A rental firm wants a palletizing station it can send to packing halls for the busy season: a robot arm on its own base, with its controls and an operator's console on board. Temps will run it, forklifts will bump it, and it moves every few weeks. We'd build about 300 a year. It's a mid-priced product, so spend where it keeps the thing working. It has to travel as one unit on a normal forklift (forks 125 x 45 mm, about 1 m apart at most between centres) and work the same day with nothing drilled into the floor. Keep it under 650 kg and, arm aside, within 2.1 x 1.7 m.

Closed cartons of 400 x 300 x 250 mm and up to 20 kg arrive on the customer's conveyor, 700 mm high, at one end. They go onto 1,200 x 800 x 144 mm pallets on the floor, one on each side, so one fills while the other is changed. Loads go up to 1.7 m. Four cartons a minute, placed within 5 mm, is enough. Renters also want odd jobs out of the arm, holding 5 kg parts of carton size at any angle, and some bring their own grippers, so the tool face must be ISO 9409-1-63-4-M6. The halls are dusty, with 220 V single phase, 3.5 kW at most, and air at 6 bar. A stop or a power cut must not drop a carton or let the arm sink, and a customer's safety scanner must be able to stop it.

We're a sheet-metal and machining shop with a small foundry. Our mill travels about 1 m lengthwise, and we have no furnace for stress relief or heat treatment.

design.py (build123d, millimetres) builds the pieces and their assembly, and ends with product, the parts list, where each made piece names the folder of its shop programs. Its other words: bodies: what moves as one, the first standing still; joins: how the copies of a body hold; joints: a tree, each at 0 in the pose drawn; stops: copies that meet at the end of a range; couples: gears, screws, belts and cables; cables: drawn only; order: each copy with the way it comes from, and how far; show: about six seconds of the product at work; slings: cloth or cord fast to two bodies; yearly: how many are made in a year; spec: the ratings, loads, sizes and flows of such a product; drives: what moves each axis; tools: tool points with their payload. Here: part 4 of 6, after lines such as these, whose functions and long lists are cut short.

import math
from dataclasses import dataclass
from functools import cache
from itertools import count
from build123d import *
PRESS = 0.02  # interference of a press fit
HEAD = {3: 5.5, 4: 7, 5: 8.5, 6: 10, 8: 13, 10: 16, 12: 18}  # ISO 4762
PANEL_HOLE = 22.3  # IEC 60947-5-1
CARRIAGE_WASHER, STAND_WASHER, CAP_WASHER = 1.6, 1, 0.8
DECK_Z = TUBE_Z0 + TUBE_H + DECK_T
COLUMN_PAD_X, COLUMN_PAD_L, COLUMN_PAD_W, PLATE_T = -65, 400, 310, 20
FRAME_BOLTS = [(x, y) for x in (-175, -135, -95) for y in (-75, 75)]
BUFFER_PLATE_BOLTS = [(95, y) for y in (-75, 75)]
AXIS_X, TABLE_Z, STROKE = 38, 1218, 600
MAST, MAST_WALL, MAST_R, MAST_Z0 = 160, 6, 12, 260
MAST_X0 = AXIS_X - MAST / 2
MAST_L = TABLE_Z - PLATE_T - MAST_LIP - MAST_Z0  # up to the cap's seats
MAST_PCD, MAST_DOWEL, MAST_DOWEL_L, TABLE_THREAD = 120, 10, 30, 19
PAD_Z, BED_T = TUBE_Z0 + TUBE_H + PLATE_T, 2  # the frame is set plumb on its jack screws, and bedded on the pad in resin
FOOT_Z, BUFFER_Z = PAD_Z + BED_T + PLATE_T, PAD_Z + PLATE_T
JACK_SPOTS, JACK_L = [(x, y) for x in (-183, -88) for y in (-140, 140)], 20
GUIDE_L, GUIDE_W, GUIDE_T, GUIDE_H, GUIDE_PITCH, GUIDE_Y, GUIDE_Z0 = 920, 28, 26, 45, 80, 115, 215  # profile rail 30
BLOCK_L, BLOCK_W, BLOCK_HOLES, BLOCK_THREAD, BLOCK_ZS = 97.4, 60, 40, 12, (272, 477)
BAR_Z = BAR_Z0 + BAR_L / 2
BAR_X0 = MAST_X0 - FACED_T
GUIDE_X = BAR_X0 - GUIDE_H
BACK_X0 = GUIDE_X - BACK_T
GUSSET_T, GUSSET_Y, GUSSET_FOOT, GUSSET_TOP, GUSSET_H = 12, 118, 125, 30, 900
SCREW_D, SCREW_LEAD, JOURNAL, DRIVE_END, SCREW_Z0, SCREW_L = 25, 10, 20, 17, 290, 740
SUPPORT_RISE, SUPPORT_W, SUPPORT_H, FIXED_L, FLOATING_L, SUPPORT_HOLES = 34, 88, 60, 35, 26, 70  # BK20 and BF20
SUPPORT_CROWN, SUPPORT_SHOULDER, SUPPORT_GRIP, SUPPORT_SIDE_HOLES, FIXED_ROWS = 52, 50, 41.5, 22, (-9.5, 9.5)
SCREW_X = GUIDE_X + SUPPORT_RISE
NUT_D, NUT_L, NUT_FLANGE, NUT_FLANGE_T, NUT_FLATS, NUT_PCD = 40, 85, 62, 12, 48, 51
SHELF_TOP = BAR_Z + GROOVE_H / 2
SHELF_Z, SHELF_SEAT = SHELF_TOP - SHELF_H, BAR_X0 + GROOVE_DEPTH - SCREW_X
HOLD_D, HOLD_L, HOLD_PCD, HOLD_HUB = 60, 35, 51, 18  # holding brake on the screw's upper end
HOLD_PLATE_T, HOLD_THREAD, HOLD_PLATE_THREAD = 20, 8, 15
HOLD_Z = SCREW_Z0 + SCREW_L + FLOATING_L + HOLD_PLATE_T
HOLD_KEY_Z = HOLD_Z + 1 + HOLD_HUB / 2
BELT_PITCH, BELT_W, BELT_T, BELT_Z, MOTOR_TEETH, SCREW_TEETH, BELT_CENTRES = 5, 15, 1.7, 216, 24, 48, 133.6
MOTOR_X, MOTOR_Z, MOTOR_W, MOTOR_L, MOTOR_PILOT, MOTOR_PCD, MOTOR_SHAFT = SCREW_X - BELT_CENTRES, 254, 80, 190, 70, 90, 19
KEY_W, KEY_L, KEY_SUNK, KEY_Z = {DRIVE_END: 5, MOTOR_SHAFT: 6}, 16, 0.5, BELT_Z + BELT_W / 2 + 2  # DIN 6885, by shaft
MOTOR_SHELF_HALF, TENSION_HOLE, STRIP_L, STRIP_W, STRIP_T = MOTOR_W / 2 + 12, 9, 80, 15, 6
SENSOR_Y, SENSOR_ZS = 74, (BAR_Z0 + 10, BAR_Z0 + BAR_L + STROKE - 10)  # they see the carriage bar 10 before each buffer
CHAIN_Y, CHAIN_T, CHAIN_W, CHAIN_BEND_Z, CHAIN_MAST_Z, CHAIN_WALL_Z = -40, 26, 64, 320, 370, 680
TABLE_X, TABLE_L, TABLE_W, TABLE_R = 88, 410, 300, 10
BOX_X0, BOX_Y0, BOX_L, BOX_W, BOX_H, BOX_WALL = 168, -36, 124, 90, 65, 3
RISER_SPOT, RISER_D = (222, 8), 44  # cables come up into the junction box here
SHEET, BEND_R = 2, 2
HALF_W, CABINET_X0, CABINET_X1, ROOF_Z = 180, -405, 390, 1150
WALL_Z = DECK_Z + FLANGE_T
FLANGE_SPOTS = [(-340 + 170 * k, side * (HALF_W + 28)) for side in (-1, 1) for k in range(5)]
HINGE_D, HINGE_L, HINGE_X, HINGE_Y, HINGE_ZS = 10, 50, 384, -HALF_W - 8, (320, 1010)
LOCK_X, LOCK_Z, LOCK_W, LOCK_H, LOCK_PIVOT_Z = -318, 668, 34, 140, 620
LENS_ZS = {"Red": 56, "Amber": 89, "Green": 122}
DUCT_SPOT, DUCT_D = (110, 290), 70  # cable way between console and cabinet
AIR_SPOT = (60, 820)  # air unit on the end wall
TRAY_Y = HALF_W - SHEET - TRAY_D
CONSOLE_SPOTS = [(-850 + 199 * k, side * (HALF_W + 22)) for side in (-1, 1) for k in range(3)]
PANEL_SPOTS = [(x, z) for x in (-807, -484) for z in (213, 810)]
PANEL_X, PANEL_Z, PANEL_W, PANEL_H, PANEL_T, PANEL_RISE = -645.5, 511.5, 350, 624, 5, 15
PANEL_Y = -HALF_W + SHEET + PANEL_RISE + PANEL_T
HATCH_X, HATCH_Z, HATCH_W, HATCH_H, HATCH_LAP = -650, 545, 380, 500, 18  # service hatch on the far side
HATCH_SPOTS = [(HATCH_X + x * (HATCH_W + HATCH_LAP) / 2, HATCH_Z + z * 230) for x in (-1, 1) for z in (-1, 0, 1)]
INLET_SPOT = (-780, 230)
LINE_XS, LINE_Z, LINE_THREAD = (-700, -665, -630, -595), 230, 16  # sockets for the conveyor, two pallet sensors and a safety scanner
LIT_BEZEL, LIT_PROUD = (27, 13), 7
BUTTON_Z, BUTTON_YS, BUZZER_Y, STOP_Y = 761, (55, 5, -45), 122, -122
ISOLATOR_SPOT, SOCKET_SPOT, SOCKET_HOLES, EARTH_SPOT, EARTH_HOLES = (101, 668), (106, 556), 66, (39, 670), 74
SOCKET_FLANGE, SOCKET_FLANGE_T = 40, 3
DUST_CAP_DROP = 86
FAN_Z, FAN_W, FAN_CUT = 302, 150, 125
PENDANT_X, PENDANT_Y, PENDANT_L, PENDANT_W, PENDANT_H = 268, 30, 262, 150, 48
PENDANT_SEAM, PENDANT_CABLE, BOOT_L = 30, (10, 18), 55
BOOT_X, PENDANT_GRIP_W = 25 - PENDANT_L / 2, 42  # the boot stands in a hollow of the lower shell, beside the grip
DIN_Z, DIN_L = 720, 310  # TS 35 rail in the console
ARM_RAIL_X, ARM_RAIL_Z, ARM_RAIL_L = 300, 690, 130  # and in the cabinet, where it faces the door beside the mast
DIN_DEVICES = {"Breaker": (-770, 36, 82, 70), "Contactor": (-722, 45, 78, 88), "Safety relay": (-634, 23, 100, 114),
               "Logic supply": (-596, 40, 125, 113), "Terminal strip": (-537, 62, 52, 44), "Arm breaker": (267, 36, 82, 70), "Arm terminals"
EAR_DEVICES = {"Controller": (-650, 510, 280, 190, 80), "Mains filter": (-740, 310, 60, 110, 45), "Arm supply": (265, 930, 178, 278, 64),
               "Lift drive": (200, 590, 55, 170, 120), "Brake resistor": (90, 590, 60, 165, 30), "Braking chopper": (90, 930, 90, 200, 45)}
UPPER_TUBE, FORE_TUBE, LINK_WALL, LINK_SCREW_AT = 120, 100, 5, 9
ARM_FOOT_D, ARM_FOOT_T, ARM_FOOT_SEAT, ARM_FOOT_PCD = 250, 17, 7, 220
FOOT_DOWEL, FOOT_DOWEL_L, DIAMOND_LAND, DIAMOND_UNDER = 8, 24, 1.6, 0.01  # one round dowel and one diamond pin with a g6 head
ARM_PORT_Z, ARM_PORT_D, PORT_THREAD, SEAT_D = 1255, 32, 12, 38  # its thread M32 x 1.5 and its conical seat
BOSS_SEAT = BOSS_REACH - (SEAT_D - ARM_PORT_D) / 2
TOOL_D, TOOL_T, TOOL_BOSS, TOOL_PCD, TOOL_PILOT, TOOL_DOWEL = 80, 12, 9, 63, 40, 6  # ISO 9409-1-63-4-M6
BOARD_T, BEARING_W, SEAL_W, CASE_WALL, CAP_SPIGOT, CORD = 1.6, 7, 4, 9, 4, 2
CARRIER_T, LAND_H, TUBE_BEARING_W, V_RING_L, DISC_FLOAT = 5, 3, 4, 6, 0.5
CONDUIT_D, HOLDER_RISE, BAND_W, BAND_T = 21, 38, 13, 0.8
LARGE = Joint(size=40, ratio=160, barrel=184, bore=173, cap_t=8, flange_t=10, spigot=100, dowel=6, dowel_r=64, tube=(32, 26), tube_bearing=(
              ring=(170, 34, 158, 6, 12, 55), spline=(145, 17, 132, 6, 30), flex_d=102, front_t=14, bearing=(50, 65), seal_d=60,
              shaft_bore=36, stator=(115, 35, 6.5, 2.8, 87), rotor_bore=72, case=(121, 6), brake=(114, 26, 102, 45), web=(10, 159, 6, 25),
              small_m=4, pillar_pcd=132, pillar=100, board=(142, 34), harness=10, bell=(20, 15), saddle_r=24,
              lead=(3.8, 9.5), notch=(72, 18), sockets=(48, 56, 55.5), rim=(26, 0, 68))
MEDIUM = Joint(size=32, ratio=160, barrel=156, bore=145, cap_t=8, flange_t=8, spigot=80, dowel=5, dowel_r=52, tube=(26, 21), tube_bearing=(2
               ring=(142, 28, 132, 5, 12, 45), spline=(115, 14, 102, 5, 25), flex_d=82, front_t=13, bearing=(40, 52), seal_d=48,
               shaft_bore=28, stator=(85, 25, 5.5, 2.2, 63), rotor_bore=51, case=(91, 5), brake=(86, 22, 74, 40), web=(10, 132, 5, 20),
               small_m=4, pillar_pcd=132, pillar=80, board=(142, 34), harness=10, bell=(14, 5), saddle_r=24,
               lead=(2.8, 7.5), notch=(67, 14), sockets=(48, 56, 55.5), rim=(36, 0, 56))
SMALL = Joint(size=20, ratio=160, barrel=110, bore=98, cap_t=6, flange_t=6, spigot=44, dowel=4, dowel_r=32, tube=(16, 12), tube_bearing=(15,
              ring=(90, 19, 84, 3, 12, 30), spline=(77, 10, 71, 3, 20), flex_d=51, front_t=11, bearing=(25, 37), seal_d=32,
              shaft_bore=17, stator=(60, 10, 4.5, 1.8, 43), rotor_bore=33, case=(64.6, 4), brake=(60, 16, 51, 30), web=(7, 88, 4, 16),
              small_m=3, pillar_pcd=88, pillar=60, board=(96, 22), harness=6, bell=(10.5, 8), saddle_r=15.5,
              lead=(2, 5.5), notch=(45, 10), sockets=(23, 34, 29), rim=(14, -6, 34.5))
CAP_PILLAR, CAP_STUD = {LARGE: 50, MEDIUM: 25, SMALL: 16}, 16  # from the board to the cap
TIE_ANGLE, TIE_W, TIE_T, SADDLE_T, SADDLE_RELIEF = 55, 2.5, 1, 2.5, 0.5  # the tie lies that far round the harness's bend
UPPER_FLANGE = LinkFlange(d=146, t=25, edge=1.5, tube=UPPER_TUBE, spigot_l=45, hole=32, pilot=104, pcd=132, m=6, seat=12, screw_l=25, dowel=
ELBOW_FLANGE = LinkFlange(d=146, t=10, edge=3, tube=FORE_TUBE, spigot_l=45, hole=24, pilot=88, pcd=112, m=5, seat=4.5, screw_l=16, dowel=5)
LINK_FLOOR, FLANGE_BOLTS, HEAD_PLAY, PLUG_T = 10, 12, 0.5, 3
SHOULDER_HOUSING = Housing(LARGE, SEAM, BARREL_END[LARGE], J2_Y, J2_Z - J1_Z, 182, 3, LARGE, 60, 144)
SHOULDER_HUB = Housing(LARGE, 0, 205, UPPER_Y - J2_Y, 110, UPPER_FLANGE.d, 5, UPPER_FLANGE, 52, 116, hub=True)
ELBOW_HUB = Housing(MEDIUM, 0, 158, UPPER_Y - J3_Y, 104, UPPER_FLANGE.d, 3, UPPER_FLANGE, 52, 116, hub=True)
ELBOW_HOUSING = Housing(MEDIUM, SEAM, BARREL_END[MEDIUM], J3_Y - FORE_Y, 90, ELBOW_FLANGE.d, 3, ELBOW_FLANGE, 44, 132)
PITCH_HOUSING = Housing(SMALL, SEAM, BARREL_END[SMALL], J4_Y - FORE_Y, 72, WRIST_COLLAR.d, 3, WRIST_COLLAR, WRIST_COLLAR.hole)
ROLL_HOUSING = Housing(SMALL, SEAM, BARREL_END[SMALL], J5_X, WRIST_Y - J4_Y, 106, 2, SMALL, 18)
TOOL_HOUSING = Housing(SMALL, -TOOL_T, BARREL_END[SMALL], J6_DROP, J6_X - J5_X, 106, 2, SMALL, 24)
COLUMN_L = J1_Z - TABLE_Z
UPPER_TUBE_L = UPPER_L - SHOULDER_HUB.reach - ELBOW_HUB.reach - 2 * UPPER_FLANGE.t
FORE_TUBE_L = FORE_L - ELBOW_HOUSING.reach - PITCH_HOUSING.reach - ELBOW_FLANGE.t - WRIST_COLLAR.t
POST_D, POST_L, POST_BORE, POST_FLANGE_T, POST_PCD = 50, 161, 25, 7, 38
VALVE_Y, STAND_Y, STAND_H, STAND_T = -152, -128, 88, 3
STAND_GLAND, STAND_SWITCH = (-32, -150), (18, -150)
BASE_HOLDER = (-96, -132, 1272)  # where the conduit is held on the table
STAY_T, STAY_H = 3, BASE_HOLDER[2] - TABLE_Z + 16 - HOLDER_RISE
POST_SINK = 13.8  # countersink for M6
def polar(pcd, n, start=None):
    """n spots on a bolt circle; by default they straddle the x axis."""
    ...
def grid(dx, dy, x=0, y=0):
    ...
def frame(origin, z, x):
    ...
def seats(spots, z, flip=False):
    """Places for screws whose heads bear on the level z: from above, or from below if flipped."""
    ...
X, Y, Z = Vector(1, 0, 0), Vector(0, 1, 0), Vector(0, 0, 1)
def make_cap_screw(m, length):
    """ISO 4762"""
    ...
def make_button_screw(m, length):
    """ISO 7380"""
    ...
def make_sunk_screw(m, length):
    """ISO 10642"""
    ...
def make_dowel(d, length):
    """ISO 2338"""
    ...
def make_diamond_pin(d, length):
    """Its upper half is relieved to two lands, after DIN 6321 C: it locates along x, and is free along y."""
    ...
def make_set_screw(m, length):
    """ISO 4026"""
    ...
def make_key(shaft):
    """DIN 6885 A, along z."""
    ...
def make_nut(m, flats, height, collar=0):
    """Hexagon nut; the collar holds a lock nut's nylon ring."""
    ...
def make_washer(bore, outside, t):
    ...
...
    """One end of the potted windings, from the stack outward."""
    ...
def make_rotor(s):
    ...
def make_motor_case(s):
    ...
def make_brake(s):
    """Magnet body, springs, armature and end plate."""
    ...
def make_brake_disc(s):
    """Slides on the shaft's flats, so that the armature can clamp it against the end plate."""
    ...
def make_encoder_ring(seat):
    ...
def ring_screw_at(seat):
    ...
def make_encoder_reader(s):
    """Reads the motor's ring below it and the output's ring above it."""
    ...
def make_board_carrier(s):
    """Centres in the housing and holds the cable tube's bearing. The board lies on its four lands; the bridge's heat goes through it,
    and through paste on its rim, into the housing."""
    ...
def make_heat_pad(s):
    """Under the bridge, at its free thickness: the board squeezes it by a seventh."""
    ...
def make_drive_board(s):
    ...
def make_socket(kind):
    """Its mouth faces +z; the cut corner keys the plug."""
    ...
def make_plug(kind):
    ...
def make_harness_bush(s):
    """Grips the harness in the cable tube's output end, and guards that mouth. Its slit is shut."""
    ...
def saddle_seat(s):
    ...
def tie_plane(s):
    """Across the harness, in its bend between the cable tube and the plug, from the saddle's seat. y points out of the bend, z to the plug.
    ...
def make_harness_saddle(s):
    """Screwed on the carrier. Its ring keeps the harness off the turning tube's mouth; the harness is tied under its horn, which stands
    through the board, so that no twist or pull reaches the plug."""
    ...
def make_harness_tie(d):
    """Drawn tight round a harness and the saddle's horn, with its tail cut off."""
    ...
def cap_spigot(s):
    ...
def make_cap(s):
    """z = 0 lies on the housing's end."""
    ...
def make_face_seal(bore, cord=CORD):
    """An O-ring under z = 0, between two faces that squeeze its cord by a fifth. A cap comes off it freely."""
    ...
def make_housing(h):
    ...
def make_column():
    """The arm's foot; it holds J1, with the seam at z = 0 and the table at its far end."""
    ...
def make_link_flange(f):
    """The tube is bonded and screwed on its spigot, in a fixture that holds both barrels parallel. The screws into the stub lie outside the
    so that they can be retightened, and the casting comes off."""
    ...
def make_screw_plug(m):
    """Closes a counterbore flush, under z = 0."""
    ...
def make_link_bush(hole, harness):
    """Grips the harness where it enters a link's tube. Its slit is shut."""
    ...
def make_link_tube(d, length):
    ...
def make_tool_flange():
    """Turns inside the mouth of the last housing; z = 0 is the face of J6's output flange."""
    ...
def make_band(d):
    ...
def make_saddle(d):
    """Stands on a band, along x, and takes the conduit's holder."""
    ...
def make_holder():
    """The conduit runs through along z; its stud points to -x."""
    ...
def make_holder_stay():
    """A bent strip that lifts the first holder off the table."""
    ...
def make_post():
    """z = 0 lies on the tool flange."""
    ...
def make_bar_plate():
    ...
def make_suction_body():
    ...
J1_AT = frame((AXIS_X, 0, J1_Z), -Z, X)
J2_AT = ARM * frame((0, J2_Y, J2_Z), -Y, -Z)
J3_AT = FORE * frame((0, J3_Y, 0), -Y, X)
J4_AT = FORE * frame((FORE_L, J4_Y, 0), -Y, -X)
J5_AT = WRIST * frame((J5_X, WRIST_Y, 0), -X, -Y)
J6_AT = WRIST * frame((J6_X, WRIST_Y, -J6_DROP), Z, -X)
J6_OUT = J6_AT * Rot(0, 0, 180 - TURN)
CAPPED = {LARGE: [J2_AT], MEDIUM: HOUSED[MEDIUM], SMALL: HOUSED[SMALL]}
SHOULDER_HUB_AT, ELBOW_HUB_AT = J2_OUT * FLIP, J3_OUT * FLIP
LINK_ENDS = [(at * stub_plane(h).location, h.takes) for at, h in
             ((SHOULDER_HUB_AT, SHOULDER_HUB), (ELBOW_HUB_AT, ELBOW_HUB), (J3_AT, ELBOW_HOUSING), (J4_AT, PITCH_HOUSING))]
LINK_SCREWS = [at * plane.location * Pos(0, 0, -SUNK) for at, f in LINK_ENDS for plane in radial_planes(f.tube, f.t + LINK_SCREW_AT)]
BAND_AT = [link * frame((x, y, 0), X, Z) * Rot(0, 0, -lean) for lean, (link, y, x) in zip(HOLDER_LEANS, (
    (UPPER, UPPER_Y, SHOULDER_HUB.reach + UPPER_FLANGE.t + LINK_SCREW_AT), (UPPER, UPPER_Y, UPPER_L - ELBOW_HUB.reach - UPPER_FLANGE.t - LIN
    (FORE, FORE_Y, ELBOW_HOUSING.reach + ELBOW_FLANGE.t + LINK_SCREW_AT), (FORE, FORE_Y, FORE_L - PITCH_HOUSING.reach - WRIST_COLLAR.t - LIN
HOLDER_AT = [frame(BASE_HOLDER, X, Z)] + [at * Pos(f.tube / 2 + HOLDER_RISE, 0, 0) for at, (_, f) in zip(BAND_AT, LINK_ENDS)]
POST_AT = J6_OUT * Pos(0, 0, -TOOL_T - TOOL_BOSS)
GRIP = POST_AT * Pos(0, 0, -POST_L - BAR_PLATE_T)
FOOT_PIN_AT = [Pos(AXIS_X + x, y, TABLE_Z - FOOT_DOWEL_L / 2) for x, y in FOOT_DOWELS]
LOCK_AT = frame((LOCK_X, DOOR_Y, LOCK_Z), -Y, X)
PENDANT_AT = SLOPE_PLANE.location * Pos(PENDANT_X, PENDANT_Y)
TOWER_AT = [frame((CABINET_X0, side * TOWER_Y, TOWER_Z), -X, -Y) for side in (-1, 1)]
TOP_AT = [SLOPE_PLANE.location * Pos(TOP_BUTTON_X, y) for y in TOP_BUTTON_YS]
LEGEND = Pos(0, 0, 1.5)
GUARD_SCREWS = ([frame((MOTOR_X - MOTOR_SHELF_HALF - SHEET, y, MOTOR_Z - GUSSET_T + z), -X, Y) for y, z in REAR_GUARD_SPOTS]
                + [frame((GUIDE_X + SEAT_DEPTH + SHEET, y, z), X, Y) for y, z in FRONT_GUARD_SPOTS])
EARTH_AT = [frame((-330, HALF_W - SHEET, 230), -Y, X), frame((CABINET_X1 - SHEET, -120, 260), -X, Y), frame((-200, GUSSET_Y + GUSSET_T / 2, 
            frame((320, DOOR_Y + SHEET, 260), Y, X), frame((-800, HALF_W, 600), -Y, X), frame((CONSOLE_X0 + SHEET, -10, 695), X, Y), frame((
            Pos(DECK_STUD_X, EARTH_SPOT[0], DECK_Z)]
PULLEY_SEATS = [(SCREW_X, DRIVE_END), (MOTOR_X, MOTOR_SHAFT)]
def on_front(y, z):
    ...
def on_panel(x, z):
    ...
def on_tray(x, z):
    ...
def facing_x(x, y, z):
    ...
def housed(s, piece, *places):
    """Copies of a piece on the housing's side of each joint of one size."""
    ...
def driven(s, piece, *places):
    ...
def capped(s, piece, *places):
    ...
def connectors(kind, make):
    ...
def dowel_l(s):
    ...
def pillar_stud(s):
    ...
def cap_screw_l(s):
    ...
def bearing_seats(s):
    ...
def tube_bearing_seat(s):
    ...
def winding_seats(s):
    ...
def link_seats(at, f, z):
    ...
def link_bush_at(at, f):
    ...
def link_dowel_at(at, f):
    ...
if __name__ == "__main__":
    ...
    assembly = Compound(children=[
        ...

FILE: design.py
        *[Pos(COLUMN_PAD_X + x, y, PAD_Z + JACK_L) * make_set_screw(10, JACK_L) for x, y in JACK_SPOTS],  # Jack screw
        Pos(COLUMN_PAD_X, 0, PAD_Z) * make_buffer_plate(),  # Buffer plate-1
        facing_x(BACK_X0, 0, 0) * make_column_plate(),  # Column plate-1
        *[frame((BACK_X0, side * GUSSET_Y + GUSSET_T / 2, FOOT_Z), -Y, X) * make_gusset() for side in (-1, 1)],  # Gusset
        Pos(MOTOR_X, 0, MOTOR_Z - GUSSET_T) * make_motor_shelf(),  # Motor shelf-1
        *[Pos(COLUMN_PAD_X + x, y, FOOT_Z) * make_cap_screw(12, 40) for x, y in FRAME_BOLTS],  # Frame bolt
        *[Pos(COLUMN_PAD_X + x, y, BUFFER_Z) * make_cap_screw(12, 35) for x, y in BUFFER_PLATE_BOLTS],  # Buffer plate bolt
        *[facing_x(GUIDE_X, side * GUIDE_Y, GUIDE_Z0) * make_guide_rail() for side in (-1, 1)],  # Guide rail
        *[facing_x(GUIDE_X + GUIDE_T - 12, y, z) * make_cap_screw(8, 30) for y, z in GUIDE_SPOTS],  # Rail screw
        *[facing_x(GUIDE_X, side * GUIDE_Y, z) * make_guide_block() for side in (-1, 1) for z in BLOCK_ZS],  # Guide carriage
        *[facing_x(MAST_X0, side * y, z) * make_washer(8.4, 16, CARRIAGE_WASHER) for side in (-1, 1) for y, z in BLOCK_SPOTS],  # Carriage washer
        *[facing_x(MAST_X0 + CARRIAGE_WASHER, side * y, z) * make_cap_screw(8, 35) for side in (-1, 1) for y, z in BLOCK_SPOTS],  # Carriage screw
        Pos(AXIS_X, 0, MAST_Z0) * make_mast(),  # Mast-1
        Pos(AXIS_X, 0, MAST_Z0 + MAST_L) * make_mast_cap(),  # Mast cap-1
        *[Pos(AXIS_X, 0, MAST_Z0) * wall.location * at * make_cap_screw(10, 20) for wall in mast_faces(MAST, MAST_L) for at in seats(MAST_SCREWS, 0)],  # Mast cap screw
        *[frame((BAR_X0, 0, BAR_Z), X, Y * side) * make_carriage_bar() for side in (-1, 1)],  # Carriage bar
        Pos(SCREW_X, 0, SHELF_Z) * make_nut_shelf(),  # Nut shelf-1
        *[facing_x(MAST_X0, side * y, z) * make_washer(8.4, 16, CARRIAGE_WASHER) for side in (-1, 1) for y, z in SHELF_SPOTS],  # Shelf washer
        *[facing_x(MAST_X0 + CARRIAGE_WASHER, side * y, z) * make_cap_screw(8, 35) for side in (-1, 1) for y, z in SHELF_SPOTS],  # Shelf screw
        Pos(SCREW_X, 0, SCREW_Z0) * make_ball_screw(),  # Ball screw-1
        Pos(SCREW_X, 0, SHELF_Z) * make_ball_nut(),  # Ball nut-1
        *[Pos(SCREW_X, 0, SHELF_Z) * at * make_cap_screw(6, 25) for at in seats(NUT_SPOTS, -NUT_FLANGE_T, flip=True)],  # Nut screw
        Pos(SCREW_X, 0, SUPPORT_ZS[0]) * make_support(FIXED_L, FIXED_ROWS),  # Fixed support-1
        Pos(SCREW_X, 0, SCREW_Z0) * make_ring(JOURNAL - PRESS, 30, -FIXED_L, 0),  # Fixed support ring-1
        Pos(SCREW_X, 0, SCREW_Z0 - FIXED_L) * make_ring(JOURNAL, 29.5, -11, 0),  # Shaft lock nut-1
        Pos(SCREW_X, 0, SUPPORT_ZS[1]) * make_support(FLOATING_L, (0,)),  # Floating support-1
        Pos(SCREW_X, 0, SCREW_Z0 + SCREW_L) * make_ring(JOURNAL - PRESS, 30, 0, 14),  # Floating support ring-1
        *[facing_x(GUIDE_X + SUPPORT_GRIP, y, z) * make_cap_screw(8, 55) for y, z in SUPPORT_SPOTS],  # Support screw
        Pos(SCREW_X, 0, HOLD_Z - HOLD_PLATE_T) * make_brake_plate(),  # Brake plate-1
        *[frame((BACK_X0, y, z), -X, Y) * make_cap_screw(8, 35) for y, z in HOLD_PLATE_SPOTS],  # Brake plate screw
        Pos(SCREW_X, 0, HOLD_Z) * make_screw_brake(),  # Screw brake-1
        Pos(SCREW_X, 0, HOLD_Z) * make_screw_brake_rotor(),  # Screw brake rotor-1
        *[Pos(SCREW_X + x, y, HOLD_Z + HOLD_L) * make_cap_screw(4, 40) for x, y in HOLD_SPOTS],  # Screw brake screw
        *[at * make_buffer() for at in seats(BUFFER_SPOTS, BUFFER_Z) + seats([(SCREW_X + x, y) for x, y in SHELF_BUFFERS], SHELF_TOP)],  # Buffer
        Pos(SCREW_X, 0, BELT_Z - 1) * make_pulley(SCREW_TEETH, DRIVE_END),  # Screw pulley-1
        Pos(MOTOR_X, 0, BELT_Z - 1) * make_pulley(MOTOR_TEETH, MOTOR_SHAFT),  # Motor pulley-1
        *[Pos(SCREW_X, DRIVE_END / 2 - KEY_SUNK, z) * make_key(DRIVE_END) for z in (KEY_Z, HOLD_KEY_Z)],  # Screw key
        Pos(MOTOR_X, MOTOR_SHAFT / 2 - KEY_SUNK, KEY_Z) * make_key(MOTOR_SHAFT),  # Motor key-1
        *[frame((x, -d / 2 - 6, KEY_Z), -Y, X) * make_set_screw(4, 6) for x, d in PULLEY_SEATS],  # Pulley set screw
        Pos(SCREW_X, 0, BELT_Z) * make_belt(),  # Timing belt-1
        Pos(MOTOR_X, 0, MOTOR_Z) * make_lift_motor(),  # Lift motor-1
        Pos(MOTOR_X, 0, MOTOR_Z) * make_lift_motor_shaft(),  # Lift motor shaft-1
        *[Pos(MOTOR_X + x, y, MOTOR_Z + 8) * make_cap_screw(5, 25) for x, y in polar(MOTOR_PCD, 4)],  # Lift motor screw
        *[Pos(MOTOR_X, y, MOTOR_Z - GUSSET_T - STRIP_T) * make_nut_strip() for _, y in polar(MOTOR_PCD, 4)[1:3]],  # Nut strip
        *[frame((MOTOR_X, 0, REAR_GUARD_Z), Z * side, X) * make_rear_guard() for side in (-1, 1)],  # Rear guard
        Pos() * make_front_guard(),  # Front guard-1
        *[at * make_button_screw(4, 8) for at in GUARD_SCREWS],  # Guard screw
        *[facing_x(GUIDE_X, SENSOR_Y, z) * make_limit_sensor() for z in SENSOR_ZS],  # Limit sensor
        *[frame((BACK_X0, SENSOR_Y, z), -X, Y) * make_nut(12, 18, 6) for z in SENSOR_ZS],  # Sensor nut
        Pos(MAST_X0 + MAST, CHAIN_Y, CHAIN_MAST_Z) * make_chain_end(),  # Cable chain end-1
        Pos(CABINET_X1 - SHEET, CHAIN_Y, CHAIN_WALL_Z) * Rot(0, 0, 180) * make_chain_end(),  # Cable chain end-2
        *[facing_x(MAST_X0 + MAST + 3, y, CHAIN_MAST_Z + z) * make_cap_screw(4, 8) for y, z in CHAIN_SPOTS],  # Chain screw
        *[facing_x(CABINET_X1, y, CHAIN_WALL_Z + z) * make_button_screw(4, 12) for y, z in CHAIN_SPOTS],  # Chain wall screw
        *[frame((CABINET_X1 - SHEET - 3, y, CHAIN_WALL_Z + z), -X, Y) * make_nut(4, 7, 3.2, 1.8) for y, z in CHAIN_SPOTS],  # Chain nut
        Pos(TABLE_X, 0, ROOF_Z) * make_bellows(),  # Bellows-1
        Pos(AXIS_X, 0, TABLE_Z - PLATE_T) * make_lift_table(),  # Lift table-1
        *[Pos(AXIS_X + x, y, TABLE_Z - 11) * make_cap_screw(10, 25) for x, y in polar(MAST_PCD, 8)],  # Table screw
        *[Pos(AXIS_X + x, y, TABLE_Z - PLATE_T - MAST_DOWEL_L / 2) * make_dowel(MAST_DOWEL, MAST_DOWEL_L) for x, y in MAST_DOWELS],  # Mast dowel
        FOOT_PIN_AT[0] * make_dowel(FOOT_DOWEL, FOOT_DOWEL_L),  # Foot dowel-1
        FOOT_PIN_AT[1] * make_diamond_pin(FOOT_DOWEL, FOOT_DOWEL_L),  # Foot diamond pin-1
        Pos(0, 0, TABLE_Z) * make_junction_box(),  # Junction box-1
        Pos(0, 0, TABLE_Z) * make_junction_lid(),  # Junction lid-1
        facing_x(AXIS_X + BOSS_SEAT, 0, ARM_PORT_Z) * make_base_socket(),  # Base socket-1
        facing_x(BOX_X0, 0, ARM_PORT_Z) * make_base_plug(),  # Base plug-1
        Pos(*RISER_SPOT, TABLE_Z - PLATE_T) * make_grommet(RISER_D, PLATE_T + BOX_WALL, 1.5, 2, 1.5),  # Riser grommet-1
        *[at * make_gland(22, CONDUIT_D + 0.5) for at in (frame((BOX_GLAND_X, BOX_Y0, BOX_GLAND_Z), -Y, X), GRIP * Pos(*STAND_GLAND, STAND_H))],  # Conduit gland
        GRIP * Pos(*STAND_GLAND, STAND_H - STAND_T) * make_ring(20, 26, -4, 0),  # Gland nut-1
        Pos(0, 0, TABLE_Z) * make_holder_stay(),  # Holder stay-1
        frame((*BASE_HOLDER[:2], TABLE_Z + STAY_H - STAY_T), -Z, X) * make_nut(6, 10, 5.2),  # Holder nut-1
        *[at * make_button_screw(5, 12) for at in seats(BOX_SPOTS + STAY_SPOTS, TABLE_Z + 3)],  # Table fitting screw
        Pos(0, 0, DECK_Z) * make_cabinet_flange(),  # Cabinet flange-1
        Pos() * make_cabinet_wall(),  # Cabinet wall-1
        Pos() * make_cabinet_face(),  # Cabinet face-1
        Pos() * make_mounting_tray(),  # Mounting tray-1
        *[at * make_clinch_nut() for at in [frame((x, TRAY_Y + SHEET, z), Y, X) for x, z in TRAY_TAPS] + [frame((x, HALF_W - SHEET, z), -Y, X) for x, z in HATCH_SPOTS]],  # Clinch nut
        facing_x(CABINET_X0, *DUCT_SPOT) * make_grommet(DUCT_D, SHEET, 2, 4, 2),  # Duct grommet-1
        *[at * make_earth_stud() for at in EARTH_AT],  # Earth stud
        *[at * make_button_screw(5, 8) for at in seats(FLANGE_SPOTS, WALL_Z) + seats(CONSOLE_SPOTS, DECK_Z + SHEET)],  # Deck screw
        Pos() * make_door(),  # Door-1
        *[Pos(DOOR_X + side * FRAME_W / 2, FRAME_Y, DOOR_Z - STILE_L / 2) * make_frame_tube(STILE_L) for side in (-1, 1)],  # Door stile
        *[facing_x(DOOR_X - DOOR_RAIL_L / 2, FRAME_Y, DOOR_Z + side * FRAME_H / 2) * make_frame_tube(DOOR_RAIL_L) for side in (-1, 1)],  # Door rail
        Pos() * make_door_seal(),  # Door seal-1
        *[Pos(HINGE_X, HINGE_Y, z) * make_hinge_pin_half() for z in HINGE_ZS],  # Hinge pin half
        *[Pos(HINGE_X, HINGE_Y, z) * make_hinge_socket_half() for z in HINGE_ZS],  # Hinge socket half
        LOCK_AT * make_lock_body(),  # Door lock-1
        LOCK_AT * make_lock_bracket(),  # Lock bracket-1
        LOCK_AT * Pos(0, LOCK_PIVOT_Z - LOCK_Z) * make_lock_barrel(),  # Lock barrel-1
        LOCK_AT * Pos(-21, LOCK_PIVOT_Z - LOCK_Z) * make_lock_tongue(),  # Lock tongue-1
        *[at * make_tower() for at in TOWER_AT],  # Signal tower
        *[at * Pos(0, LENS_ZS["Red"]) * make_tower_lens() for at in TOWER_AT],  # Red tower lens
        *[at * Pos(0, LENS_ZS["Amber"]) * make_tower_lens() for at in TOWER_AT],  # Amber tower lens
        *[at * Pos(0, LENS_ZS["Green"]) * make_tower_lens() for at in TOWER_AT],  # Green tower lens
        *[facing_x(CABINET_X0 + SHEET, y, z) * make_button_screw(4, 8) for y, z in TOWER_SPOTS],  # Tower screw
        facing_x(CABINET_X1, *AIR_SPOT) * make_air_unit(),  # Air unit-1
        *[frame((CABINET_X1 - SHEET, y, z), -X, Y) * make_button_screw(4, 8) for y, z in AIR_SCREWS],  # Air unit screw
        on_tray(*EAR_DEVICES["Arm supply"][:2]) * make_ear_device("Arm supply"),  # Arm supply-1
        on_tray(*EAR_DEVICES["Lift drive"][:2]) * make_ear_device("Lift drive"),  # Lift drive-1
        on_tray(*EAR_DEVICES["Brake resistor"][:2]) * make_ear_device("Brake resistor"),  # Brake resistor-1
        on_tray(*EAR_DEVICES["Braking chopper"][:2]) * make_ear_device("Braking chopper"),  # Braking chopper-1
        on_tray(ARM_RAIL_X, ARM_RAIL_Z) * make_din_rail(ARM_RAIL_L),  # Arm rail-1
        on_tray(DIN_DEVICES["Arm breaker"][0], ARM_RAIL_Z) * make_din_device("Arm breaker"),  # Arm breaker-1
        on_tray(DIN_DEVICES["Arm terminals"][0], ARM_RAIL_Z) * make_din_device("Arm terminals"),  # Arm terminals-1
        *[on_tray(x, z) * Pos(0, 0, t) * make_button_screw(4, 8) for spots, t in ((TRAY_EARS, 2), (ARM_RAIL_SPOTS, 1)) for x, z in spots],  # Tray screw
        Pos() * make_console_front(),  # Console front-1
        Pos() * make_console_near_side(),  # Console near side-1
        Pos() * make_console_far_side(),  # Console far side-1
        frame((HATCH_X, HALF_W, HATCH_Z), Y, X) * make_service_cover(),  # Service cover-1
        *[frame((x, HALF_W + SHEET, z), Y, X) * make_button_screw(4, 8) for x, z in HATCH_SPOTS],  # Cover screw
        frame((PANEL_X, PANEL_Y, PANEL_Z), -Y, X) * make_device_panel(),  # Device panel-1
        *[frame((x, PANEL_Y - PANEL_T, z), -Y, X) * make_pillar(5, PANEL_RISE, 6) for x, z in PANEL_SPOTS],  # Panel pillar
        *[frame((x, -HALF_W, z), -Y, X) * make_button_screw(5, 10) for x, z in PANEL_SPOTS],  # Panel screw
        on_panel(PANEL_X, DIN_Z) * make_din_rail(DIN_L),  # Device rail-1
        on_panel(DIN_DEVICES["Breaker"][0], DIN_Z) * make_din_device("Breaker"),  # Breaker-1
        *[on_panel(DIN_DEVICES["Contactor"][0] + 48 * k, DIN_Z) * make_din_device("Contactor") for k in range(2)],  # Contactor
        on_panel(DIN_DEVICES["Safety relay"][0], DIN_Z) * make_din_device("Safety relay"),  # Safety relay-1
        on_panel(DIN_DEVICES["Logic supply"][0], DIN_Z) * make_din_device("Logic supply"),  # Logic supply-1
        on_panel(DIN_DEVICES["Terminal strip"][0], DIN_Z) * make_din_device("Terminal strip"),  # Terminal strip-1
        on_panel(*EAR_DEVICES["Controller"][:2]) * make_ear_device("Controller"),  # Controller-1
        on_panel(*EAR_DEVICES["Mains filter"][:2]) * make_ear_device("Mains filter"),  # Mains filter-1
        *[on_panel(x, z) * Pos(0, 0, t) * make_button_screw(4, 8) for spots, t in ((DIN_SPOTS, 1), (PANEL_TAPS, 2)) for x, z in spots],  # Device screw
        *[at * LEGEND * make_bezel(*LIT_BEZEL) for at in TOP_AT],  # Lit button
        *[TOP_AT[k] * LEGEND * make_lens(*LIT_BEZEL, LIT_PROUD) for k in (0, 1, 4)],  # Green lit cap
        TOP_AT[2] * LEGEND * make_lens(*LIT_BEZEL, LIT_PROUD),  # Red lit cap-1
        TOP_AT[3] * LEGEND * make_lens(*LIT_BEZEL, LIT_PROUD),  # Amber lit cap-1
        *[at * make_legend_holder() for at in [on_front(y, BUTTON_Z) for y in BUTTON_YS] + [top * Rot(0, 0, -90) for top in TOP_AT]],  # Legend holder
        *[on_front(y, BUTTON_Z) * LEGEND * make_bezel(30, 11) for y in BUTTON_YS],  # Button body
        on_front(BUTTON_YS[0], BUTTON_Z) * LEGEND * make_lens(30, 11),  # White button cap-1
        on_front(BUTTON_YS[1], BUTTON_Z) * LEGEND * make_lens(30, 11),  # Green button cap-1
        on_front(BUTTON_YS[2], BUTTON_Z) * LEGEND * make_lens(30, 11),  # Red button cap-1
        on_front(STOP_Y, BUTTON_Z) * make_ring(PANEL_HOLE, 60, 0, 1.5),  # Stop ring-1
        on_front(STOP_Y, BUTTON_Z) * LEGEND * make_bezel(30, 11),  # Stop body-1
        on_front(STOP_Y, BUTTON_Z) * LEGEND * Pos(0, 0, -3) * make_mushroom(),  # Emergency stop-1

        on_front(BUZZER_Y, BUTTON_Z) * make_buzzer(),  # Buzzer-1
        *[at * make_contact_block() for at in TOP_AT],  # Lit contact block
        *[on_front(y, BUTTON_Z) * make_contact_block() for y in BUTTON_YS],  # Contact block
        on_front(STOP_Y, BUTTON_Z) * make_contact_block(),  # Stop contact block-1
        on_front(BUZZER_Y, BUTTON_Z) * make_contact_block(),  # Buzzer terminals-1
        on_front(*ISOLATOR_SPOT) * make_isolator_plate(),  # Isolator plate-1
        on_front(*ISOLATOR_SPOT) * make_isolator_knob(),  # Isolator knob-1
        on_front(*ISOLATOR_SPOT) * make_contact_block(48, 48, 60),  # Isolator-1
        on_front(*SOCKET_SPOT) * make_pendant_socket(),  # Pendant socket-1
        *[on_front(y, z) * make_button_screw(3, 6) for y, z in grid(SOCKET_HOLES, SOCKET_HOLES, *SOCKET_SPOT)],  # Socket screw
        on_front(*SOCKET_SPOT) * make_socket_flange(),  # Socket flange-1
        on_front(*SOCKET_SPOT) * Pos(0, 0, SOCKET_FLANGE_T) * make_pendant_plug(),  # Pendant plug-1
        on_front(*SOCKET_SPOT) * Pos(0, 0, SOCKET_FLANGE_T) * make_plug_boot(),  # Plug boot-1
        on_front(SOCKET_SPOT[0], SOCKET_SPOT[1] - DUST_CAP_DROP) * Pos(0, 0, SOCKET_FLANGE_T) * make_dust_cap(),  # Dust cap-1
        on_front(*EARTH_SPOT) * make_earth_bar(),  # Earth bar-1
        *[on_front(EARTH_SPOT[0], EARTH_SPOT[1] + side * EARTH_HOLES / 2) * make_button_screw(4, 10) for side in (-1, 1)],  # Earth bar screw
        on_front(0, FAN_Z) * make_filter_fan(),  # Filter fan-1
        frame((INLET_SPOT[0], HALF_W, INLET_SPOT[1]), Y, X) * make_mains_inlet(),  # Mains inlet-1
        frame((INLET_SPOT[0], HALF_W - SHEET, INLET_SPOT[1]), Y, X) * make_ring(32, 42, -6, 0),  # Inlet nut-1
        *[frame((x, HALF_W, LINE_Z), Y, X) * make_line_socket() for x in LINE_XS],  # Line socket
        *[frame((x, HALF_W - SHEET, LINE_Z), -Y, X) * make_nut(LINE_THREAD, 19, 3) for x in LINE_XS],  # Line socket nut
        PENDANT_AT * make_pendant(),  # Pendant-1
        PENDANT_AT * make_pendant_screen(),  # Pendant screen-1
        PENDANT_AT * frame((BOOT_X, *PENDANT_CABLE), -X, Y) * make_pendant_boot(),  # Pendant boot-1
        PENDANT_AT * Pos(100, -42, PENDANT_H) * make_disc(36, 2),  # Pendant stop ring-1
        PENDANT_AT * Pos(100, -42, PENDANT_H) * make_pendant_stop(),  # Pendant stop-1
        J1_AT * make_column(),  # Column-1
        *[J1_AT * at * make_cap_screw(10, 25) for at in seats(polar(ARM_FOOT_PCD, 8), COLUMN_L - ARM_FOOT_SEAT, flip=True)],  # Foot screw
        J2_AT * make_housing(SHOULDER_HOUSING),  # Shoulder housing-1
        SHOULDER_HUB_AT * make_housing(SHOULDER_HUB),  # Shoulder hub-1
        ELBOW_HUB_AT * make_housing(ELBOW_HUB),  # Elbow hub-1
        J3_AT * make_housing(ELBOW_HOUSING),  # Elbow housing-1
        J4_AT * make_housing(PITCH_HOUSING),  # Pitch housing-1
        J5_AT * make_housing(ROLL_HOUSING),  # Roll housing-1
        J6_AT * make_housing(TOOL_HOUSING),  # Tool housing-1
        *[at * make_link_flange(f) for at, f in LINK_ENDS[:2]],  # Upper arm flange
        LINK_ENDS[2][0] * make_link_flange(ELBOW_FLANGE),  # Elbow flange-1
        *[seat * make_cap_screw(f.m, f.screw_l) for at, f in LINK_ENDS[:2] for seat in link_seats(at, f, f.seat)],  # Upper flange screw
        *[seat * make_screw_plug(f.m) for at, f in LINK_ENDS[:2] for seat in link_seats(at, f, f.t)],  # Counterbore cap
        *[seat * make_cap_screw(f.m, f.screw_l) for at, f in LINK_ENDS[2:3] for seat in link_seats(at, f, f.seat)],  # Fore flange screw
        *[link_dowel_at(at, f) * make_dowel(f.dowel, LINK_FLOOR + DOWEL_OUT) for at, f in LINK_ENDS[:2]],  # Upper flange dowel
        *[link_dowel_at(at, f) * make_dowel(f.dowel, LINK_FLOOR + DOWEL_OUT) for at, f in LINK_ENDS[2:3]],  # Fore flange dowel
        *[link_bush_at(at, f) * make_link_bush(f.hole, LARGE.harness) for at, f in LINK_ENDS[:2]],  # Upper arm bush
        *[link_bush_at(at, f) * make_link_bush(f.hole, SMALL.harness) for at, f in LINK_ENDS[2:]],  # Forearm bush
        LINK_ENDS[0][0] * Pos(0, 0, UPPER_FLANGE.t) * make_link_tube(UPPER_TUBE, UPPER_TUBE_L),  # Upper arm tube-1
        LINK_ENDS[2][0] * Pos(0, 0, ELBOW_FLANGE.t) * make_link_tube(FORE_TUBE, FORE_TUBE_L),  # Forearm tube-1
        *[at * make_sunk_screw(4, 12) for at in LINK_SCREWS],  # Link screw
        *[at * make_band(UPPER_TUBE) for at in BAND_AT[:2]],  # Upper arm band
        *[at * make_band(FORE_TUBE) for at in BAND_AT[2:]],  # Forearm band
        *[at * make_saddle(UPPER_TUBE) for at in BAND_AT[:2]],  # Upper arm saddle
        *[at * make_saddle(FORE_TUBE) for at in BAND_AT[2:]],  # Forearm saddle
        *[at * make_holder() for at in HOLDER_AT],  # Conduit holder
        *driven(LARGE, make_output_flange(LARGE)),  # Output flange 40
        *driven(LARGE, make_cable_tube(LARGE)),  # Cable tube 40
        *driven(LARGE, make_tube_seal(LARGE)),  # Tube seal 40
        *driven(LARGE, make_harness_bush(LARGE)),  # Harness bush 40
        *driven(LARGE, make_joint_seal(LARGE)),  # Joint seal 40
        *driven(LARGE, make_dowel(LARGE.dowel, dowel_l(LARGE)), *seats(output_dowel(LARGE), -DOWEL_OUT)),  # Output dowel 40
        *driven(LARGE, make_flexspline(LARGE)),  # Flexspline 40
        *driven(LARGE, make_cap_screw(LARGE.ring[3], LARGE.ring[5]), *seats(ring_spots(LARGE), LARGE.flange_t + LARGE.ring[1])),  # Output screw 40
        *driven(LARGE, make_encoder_ring(output_ring_seat(LARGE))),  # Output encoder ring 40
        *driven(LARGE, make_set_screw(*RING_SCREW), ring_screw_at(output_ring_seat(LARGE))),  # Output ring screw 40
        *driven(LARGE, make_inner_race(*LARGE.tube_bearing, TUBE_BEARING_W), tube_bearing_seat(LARGE)),  # Tube bearing inner ring 40
        *housed(LARGE, make_circular_spline(LARGE)),  # Circular spline 40
        *housed(LARGE, make_wave_generator(LARGE)),  # Wave generator 40
        *housed(LARGE, make_front_flange(LARGE)),  # Front flange 40
        *housed(LARGE, make_dowel(LARGE.dowel, dowel_l(LARGE)), *seats(web_dowel(LARGE), LARGE.z_front - LARGE.flange_t)),  # Housing dowel 40
        *housed(LARGE, make_shaft_seal(LARGE)),  # Shaft seal 40
        *housed(LARGE, make_outer_race(*LARGE.bearing, BEARING_W), *bearing_seats(LARGE)),  # Bearing outer ring 40
        *housed(LARGE, make_inner_race(*LARGE.bearing, BEARING_W), *bearing_seats(LARGE)),  # Bearing inner ring 40
        *housed(LARGE, make_rotor_shaft(LARGE)),  # Rotor shaft 40
        *housed(LARGE, make_rotor(LARGE)),  # Rotor 40
        *housed(LARGE, make_stator(LARGE)),  # Stator 40
        *housed(LARGE, make_winding(LARGE), *winding_seats(LARGE)),  # Winding 40
        *housed(LARGE, make_motor_case(LARGE)),  # Motor case 40
        *housed(LARGE, make_grommet(LARGE.lead_hole, CASE_WALL, 0.6, 0.45, 0.6), Pos(-LARGE.lead_r, 0, LARGE.z_floor)),  # Lead bush 40
        *housed(LARGE, make_cap_screw(*LARGE.spline[3:]), *seats(spline_spots(LARGE), LARGE.z_front + LARGE.case[1])),  # Motor screw 40
        J1_AT * make_brake(LARGE),  # Swing brake 40-1
        J2_AT * make_brake(LARGE),  # Brake 40-1
        J1_AT * make_brake_disc(LARGE),  # Swing brake disc 40-1
        J2_AT * make_brake_disc(LARGE),  # Brake disc 40-1
        *housed(LARGE, make_encoder_ring(motor_ring_seat(LARGE))),  # Motor encoder ring 40
        *housed(LARGE, make_set_screw(*RING_SCREW), ring_screw_at(motor_ring_seat(LARGE))),  # Motor ring screw 40
        *housed(LARGE, make_encoder_reader(LARGE)),  # Encoder reader 40
        *housed(LARGE, make_cap_screw(LARGE.small_m, LARGE.brake[3]), *seats(brake_spots(LARGE), LARGE.z_brake + READER_FOOT + READER_T)),  # Brake screw 40
        *housed(LARGE, make_cap_screw(*LARGE.web[2:]), *seats(web_spots(LARGE), LARGE.z_web)),  # Housing screw 40
        *housed(LARGE, make_pillar(LARGE.small_m, LARGE.pillar, pillar_stud(LARGE)), *seats(pillar_spots(LARGE), LARGE.z_pillar)),  # Board pillar 40
        *housed(LARGE, make_board_carrier(LARGE)),  # Board carrier 40
        *housed(LARGE, make_outer_race(*LARGE.tube_bearing, TUBE_BEARING_W), tube_bearing_seat(LARGE)),  # Tube bearing outer ring 40
        *housed(LARGE, make_heat_pad(LARGE)),  # Heat pad 40
        *housed(LARGE, make_harness_saddle(LARGE), saddle_seat(LARGE)),  # Harness saddle 40
        *housed(LARGE, make_sunk_screw(3, 8), *[saddle_seat(LARGE) * at for at in seats(saddle_spots(LARGE), SADDLE_T)]),  # Saddle screw 40
        *housed(LARGE, make_harness_tie(LARGE.harness), saddle_seat(LARGE) * tie_plane(LARGE).location),  # Harness tie 40
        *housed(LARGE, make_drive_board(LARGE), Pos(0, 0, LARGE.z_board)),  # Drive board 40
        *[at * seat * make_pillar(LARGE.small_m, CAP_PILLAR[LARGE], CAP_STUD) for at in CAPPED[LARGE] for seat in seats(pillar_spots(LARGE), LARGE.z_board + BOARD_T)],  # Cap pillar 40
        *capped(LARGE, make_face_seal(cap_spigot(LARGE))),  # Cap seal 40
        *capped(LARGE, make_cap(LARGE)),  # Cap 40
        *capped(LARGE, make_washer(LARGE.small_m + 0.1, HEAD[LARGE.small_m] + 0.6, CAP_WASHER), *seats(pillar_spots(LARGE), LARGE.cap_t - LARGE.small_m - 1)),  # Cap washer 40
        *capped(LARGE, make_cap_screw(LARGE.small_m, cap_screw_l(LARGE)), *seats(pillar_spots(LARGE), LARGE.cap_t - LARGE.small_m - 1 + CAP_WASHER)),  # Cap screw 40
        *driven(MEDIUM, make_output_flange(MEDIUM)),  # Output flange 32
        *driven(MEDIUM, make_cable_tube(MEDIUM)),  # Cable tube 32
        *driven(MEDIUM, make_tube_seal(MEDIUM)),  # Tube seal 32
        *driven(MEDIUM, make_harness_bush(MEDIUM)),  # Harness bush 32
        *driven(MEDIUM, make_joint_seal(MEDIUM)),  # Joint seal 32
        *driven(MEDIUM, make_dowel(MEDIUM.dowel, dowel_l(MEDIUM)), *seats(output_dowel(MEDIUM), -DOWEL_OUT)),  # Output dowel 32
        *driven(MEDIUM, make_flexspline(MEDIUM)),  # Flexspline 32
        *driven(MEDIUM, make_cap_screw(MEDIUM.ring[3], MEDIUM.ring[5]), *seats(ring_spots(MEDIUM), MEDIUM.flange_t + MEDIUM.ring[1])),  # Output screw 32
        *driven(MEDIUM, make_encoder_ring(output_ring_seat(MEDIUM))),  # Output encoder ring 32
        *driven(MEDIUM, make_set_screw(*RING_SCREW), ring_screw_at(output_ring_seat(MEDIUM))),  # Output ring screw 32
        *driven(MEDIUM, make_inner_race(*MEDIUM.tube_bearing, TUBE_BEARING_W), tube_bearing_seat(MEDIUM)),  # Tube bearing inner ring 32
        *housed(MEDIUM, make_circular_spline(MEDIUM)),  # Circular spline 32
        *housed(MEDIUM, make_wave_generator(MEDIUM)),  # Wave generator 32
        *housed(MEDIUM, make_front_flange(MEDIUM)),  # Front flange 32
        *housed(MEDIUM, make_dowel(MEDIUM.dowel, dowel_l(MEDIUM)), *seats(web_dowel(MEDIUM), MEDIUM.z_front - MEDIUM.flange_t)),  # Housing dowel 32
        *housed(MEDIUM, make_shaft_seal(MEDIUM)),  # Shaft seal 32
        *housed(MEDIUM, make_outer_race(*MEDIUM.bearing, BEARING_W), *bearing_seats(MEDIUM)),  # Bearing outer ring 32
        *housed(MEDIUM, make_inner_race(*MEDIUM.bearing, BEARING_W), *bearing_seats(MEDIUM)),  # Bearing inner ring 32
        *housed(MEDIUM, make_rotor_shaft(MEDIUM)),  # Rotor shaft 32
        *housed(MEDIUM, make_rotor(MEDIUM)),  # Rotor 32
        *housed(MEDIUM, make_stator(MEDIUM)),  # Stator 32
        *housed(MEDIUM, make_winding(MEDIUM), *winding_seats(MEDIUM)),  # Winding 32
        *housed(MEDIUM, make_motor_case(MEDIUM)),  # Motor case 32
        *housed(MEDIUM, make_grommet(MEDIUM.lead_hole, CASE_WALL, 0.6, 0.45, 0.6), Pos(-MEDIUM.lead_r, 0, MEDIUM.z_floor)),  # Lead bush 32
        *housed(MEDIUM, make_cap_screw(*MEDIUM.spline[3:]), *seats(spline_spots(MEDIUM), MEDIUM.z_front + MEDIUM.case[1])),  # Motor screw 32
        *housed(MEDIUM, make_brake(MEDIUM)),  # Brake 32
        *housed(MEDIUM, make_brake_disc(MEDIUM)),  # Brake disc 32
        *housed(MEDIUM, make_encoder_ring(motor_ring_seat(MEDIUM))),  # Motor encoder ring 32
        *housed(MEDIUM, make_set_screw(*RING_SCREW), ring_screw_at(motor_ring_seat(MEDIUM))),  # Motor ring screw 32
        *housed(MEDIUM, make_encoder_reader(MEDIUM)),  # Encoder reader 32
        *housed(MEDIUM, make_cap_screw(MEDIUM.small_m, MEDIUM.brake[3]), *seats(brake_spots(MEDIUM), MEDIUM.z_brake + READER_FOOT + READER_T)),  # Brake screw 32
        *housed(MEDIUM, make_cap_screw(*MEDIUM.web[2:]), *seats(web_spots(MEDIUM), MEDIUM.z_web)),  # Housing screw 32
        *housed(MEDIUM, make_pillar(MEDIUM.small_m, MEDIUM.pillar, pillar_stud(MEDIUM)), *seats(pillar_spots(MEDIUM), MEDIUM.z_pillar)),  # Board pillar 32
        *housed(MEDIUM, make_board_carrier(MEDIUM)),  # Board carrier 32
        *housed(MEDIUM, make_outer_race(*MEDIUM.tube_bearing, TUBE_BEARING_W), tube_bearing_seat(MEDIUM)),  # Tube bearing outer ring 32
        *housed(MEDIUM, make_heat_pad(MEDIUM)),  # Heat pad 32
        *housed(MEDIUM, make_harness_saddle(MEDIUM), saddle_seat(MEDIUM)),  # Harness saddle 32
        *housed(MEDIUM, make_sunk_screw(3, 8), *[saddle_seat(MEDIUM) * at for at in seats(saddle_spots(MEDIUM), SADDLE_T)]),  # Saddle screw 32
        *housed(MEDIUM, make_harness_tie(MEDIUM.harness), saddle_seat(MEDIUM) * tie_plane(MEDIUM).location),  # Harness tie 32
        *housed(MEDIUM, make_drive_board(MEDIUM), Pos(0, 0, MEDIUM.z_board)),  # Drive board 32
        *[at * seat * make_pillar(MEDIUM.small_m, CAP_PILLAR[MEDIUM], CAP_STUD) for at in CAPPED[MEDIUM] for seat in seats(pillar_spots(MEDIUM), MEDIUM.z_board + BOARD_T)],  # Cap pillar 32
        *capped(MEDIUM, make_face_seal(cap_spigot(MEDIUM))),  # Cap seal 32
        *capped(MEDIUM, make_cap(MEDIUM)),  # Cap 32
        *capped(MEDIUM, make_washer(MEDIUM.small_m + 0.1, HEAD[MEDIUM.small_m] + 0.6, CAP_WASHER), *seats(pillar_spots(MEDIUM), MEDIUM.cap_t - MEDIUM.small_m - 1)),  # Cap washer 32
        *capped(MEDIUM, make_cap_screw(MEDIUM.small_m, cap_screw_l(MEDIUM)), *seats(pillar_spots(MEDIUM), MEDIUM.cap_t - MEDIUM.small_m - 1 + CAP_WASHER)),  # Cap screw 32
        *driven(SMALL, make_output_flange(SMALL)),  # Output flange 20
        *driven(SMALL, make_cable_tube(SMALL)),  # Cable tube 20
        *driven(SMALL, make_tube_seal(SMALL)),  # Tube seal 20
        *driven(SMALL, make_harness_bush(SMALL))[:-1],  # Harness bush 20
        *driven(SMALL, make_joint_seal(SMALL)),  # Joint seal 20
        *driven(SMALL, make_dowel(SMALL.dowel, dowel_l(SMALL)), *seats(output_dowel(SMALL), -DOWEL_OUT)),  # Output dowel 20
        *driven(SMALL, make_flexspline(SMALL)),  # Flexspline 20
        *driven(SMALL, make_cap_screw(SMALL.ring[3], SMALL.ring[5]), *seats(ring_spots(SMALL), SMALL.flange_t + SMALL.ring[1])),  # Output screw 20
        *driven(SMALL, make_encoder_ring(output_ring_seat(SMALL))),  # Output encoder ring 20
        *driven(SMALL, make_set_screw(*RING_SCREW), ring_screw_at(output_ring_seat(SMALL))),  # Output ring screw 20
        *driven(SMALL, make_inner_race(*SMALL.tube_bearing, TUBE_BEARING_W), tube_bearing_seat(SMALL)),  # Tube bearing inner ring 20
        *housed(SMALL, make_circular_spline(SMALL)),  # Circular spline 20
        *housed(SMALL, make_wave_generator(SMALL)),  # Wave generator 20
        *housed(SMALL, make_front_flange(SMALL)),  # Front flange 20
        *housed(SMALL, make_dowel(SMALL.dowel, dowel_l(SMALL)), *seats(web_dowel(SMALL), SMALL.z_front - SMALL.flange_t)),  # Housing dowel 20
        *housed(SMALL, make_shaft_seal(SMALL)),  # Shaft seal 20
        *housed(SMALL, make_outer_race(*SMALL.bearing, BEARING_W), *bearing_seats(SMALL)),  # Bearing outer ring 20
        *housed(SMALL, make_inner_race(*SMALL.bearing, BEARING_W), *bearing_seats(SMALL)),  # Bearing inner ring 20
        *housed(SMALL, make_rotor_shaft(SMALL)),  # Rotor shaft 20
        *housed(SMALL, make_rotor(SMALL)),  # Rotor 20
        *housed(SMALL, make_stator(SMALL)),  # Stator 20
        *housed(SMALL, make_winding(SMALL), *winding_seats(SMALL)),  # Winding 20
        *housed(SMALL, make_motor_case(SMALL)),  # Motor case 20
        *housed(SMALL, make_grommet(SMALL.lead_hole, CASE_WALL, 0.6, 0.45, 0.6), Pos(-SMALL.lead_r, 0, SMALL.z_floor)),  # Lead bush 20
        *housed(SMALL, make_cap_screw(*SMALL.spline[3:]), *seats(spline_spots(SMALL), SMALL.z_front + SMALL.case[1])),  # Motor screw 20
        *housed(SMALL, make_brake(SMALL)),  # Brake 20
        *housed(SMALL, make_brake_disc(SMALL)),  # Brake disc 20
        *housed(SMALL, make_encoder_ring(motor_ring_seat(SMALL))),  # Motor encoder ring 20
        *housed(SMALL, make_set_screw(*RING_SCREW), ring_screw_at(motor_ring_seat(SMALL))),  # Motor ring screw 20
        *housed(SMALL, make_encoder_reader(SMALL)),  # Encoder reader 20
        *housed(SMALL, make_cap_screw(SMALL.small_m, SMALL.brake[3]), *seats(brake_spots(SMALL), SMALL.z_brake + READER_FOOT + READER_T)),  # Brake screw 20
        *housed(SMALL, make_cap_screw(*SMALL.web[2:]), *seats(web_spots(SMALL), SMALL.z_web)),  # Housing screw 20
        *housed(SMALL, make_pillar(SMALL.small_m, SMALL.pillar, pillar_stud(SMALL)), *seats(pillar_spots(SMALL), SMALL.z_pillar)),  # Board pillar 20
        *housed(SMALL, make_board_carrier(SMALL)),  # Board carrier 20
        *housed(SMALL, make_outer_race(*SMALL.tube_bearing, TUBE_BEARING_W), tube_bearing_seat(SMALL)),  # Tube bearing outer ring 20
        *housed(SMALL, make_heat_pad(SMALL)),  # Heat pad 20
        *housed(SMALL, make_harness_saddle(SMALL), saddle_seat(SMALL))[:-1],  # Harness saddle 20
        *housed(SMALL, make_sunk_screw(3, 8), *[saddle_seat(SMALL) * at for at in seats(saddle_spots(SMALL), SADDLE_T)])[:-2],  # Saddle screw 20
        *housed(SMALL, make_harness_tie(SMALL.harness), saddle_seat(SMALL) * tie_plane(SMALL).location)[:-1],  # Harness tie 20
        *housed(SMALL, make_drive_board(SMALL), Pos(0, 0, SMALL.z_board)),  # Drive board 20
        *[at * seat * make_pillar(SMALL.small_m, CAP_PILLAR[SMALL], CAP_STUD) for at in CAPPED[SMALL] for seat in seats(pillar_spots(SMALL), SMALL.z_board + BOARD_T)],  # Cap pillar 20
        *capped(SMALL, make_face_seal(cap_spigot(SMALL))),  # Cap seal 20
        *capped(SMALL, make_cap(SMALL)),  # Cap 20
        *capped(SMALL, make_washer(SMALL.small_m + 0.1, HEAD[SMALL.small_m] + 0.6, CAP_WASHER), *seats(pillar_spots(SMALL), SMALL.cap_t - SMALL.small_m - 1)),  # Cap washer 20
        *capped(SMALL, make_cap_screw(SMALL.small_m, cap_screw_l(SMALL)), *seats(pillar_spots(SMALL), SMALL.cap_t - SMALL.small_m - 1 + CAP_WASHER)),  # Cap screw 20
        *connectors("Trunk", make_socket),  # Trunk socket
        *connectors("Trunk", make_plug),  # Trunk plug
        *connectors("Branch", make_socket),  # Branch socket
        *connectors("Branch", make_plug),  # Branch plug
        *connectors("Motor", make_socket),  # Motor socket
        *connectors("Motor", make_plug),  # Motor plug
        *connectors("Wrist motor", make_socket),  # Wrist motor socket
        *connectors("Wrist motor", make_plug),  # Wrist motor plug
        *connectors("Brake", make_socket),  # Brake socket
        *connectors("Brake", make_plug),  # Brake plug
        *connectors("Encoder", make_socket),  # Encoder socket
        *connectors("Encoder", make_plug),  # Encoder plug
        *[J1_AT * at * make_cap_screw(4, CAP_STUD) for at in seats(pillar_spots(LARGE), LARGE.z_board + BOARD_T)],  # Board screw
        J6_OUT * make_tool_flange(),  # Tool flange-1
        POST_AT * make_post(),  # Gripper post-1
        POST_AT * Pos(TOOL_PCD / 2, 0, -POST_FLANGE_T) * make_dowel(TOOL_DOWEL, 12),  # Tool dowel-1
        *[POST_AT * at * make_cap_screw(6, 16) for at in seats(polar(TOOL_PCD, 4), -POST_FLANGE_T, flip=True)],  # Tool screw
        GRIP * make_bar_plate(),  # Gripper plate-1
        *[GRIP * at * make_sunk_screw(6, 20) for at in seats(polar(POST_PCD, 4), (POST_SINK - 2.24 * 6) / 2, flip=True)],  # Post screw
        GRIP * make_suction_body(),  # Suction bar-1
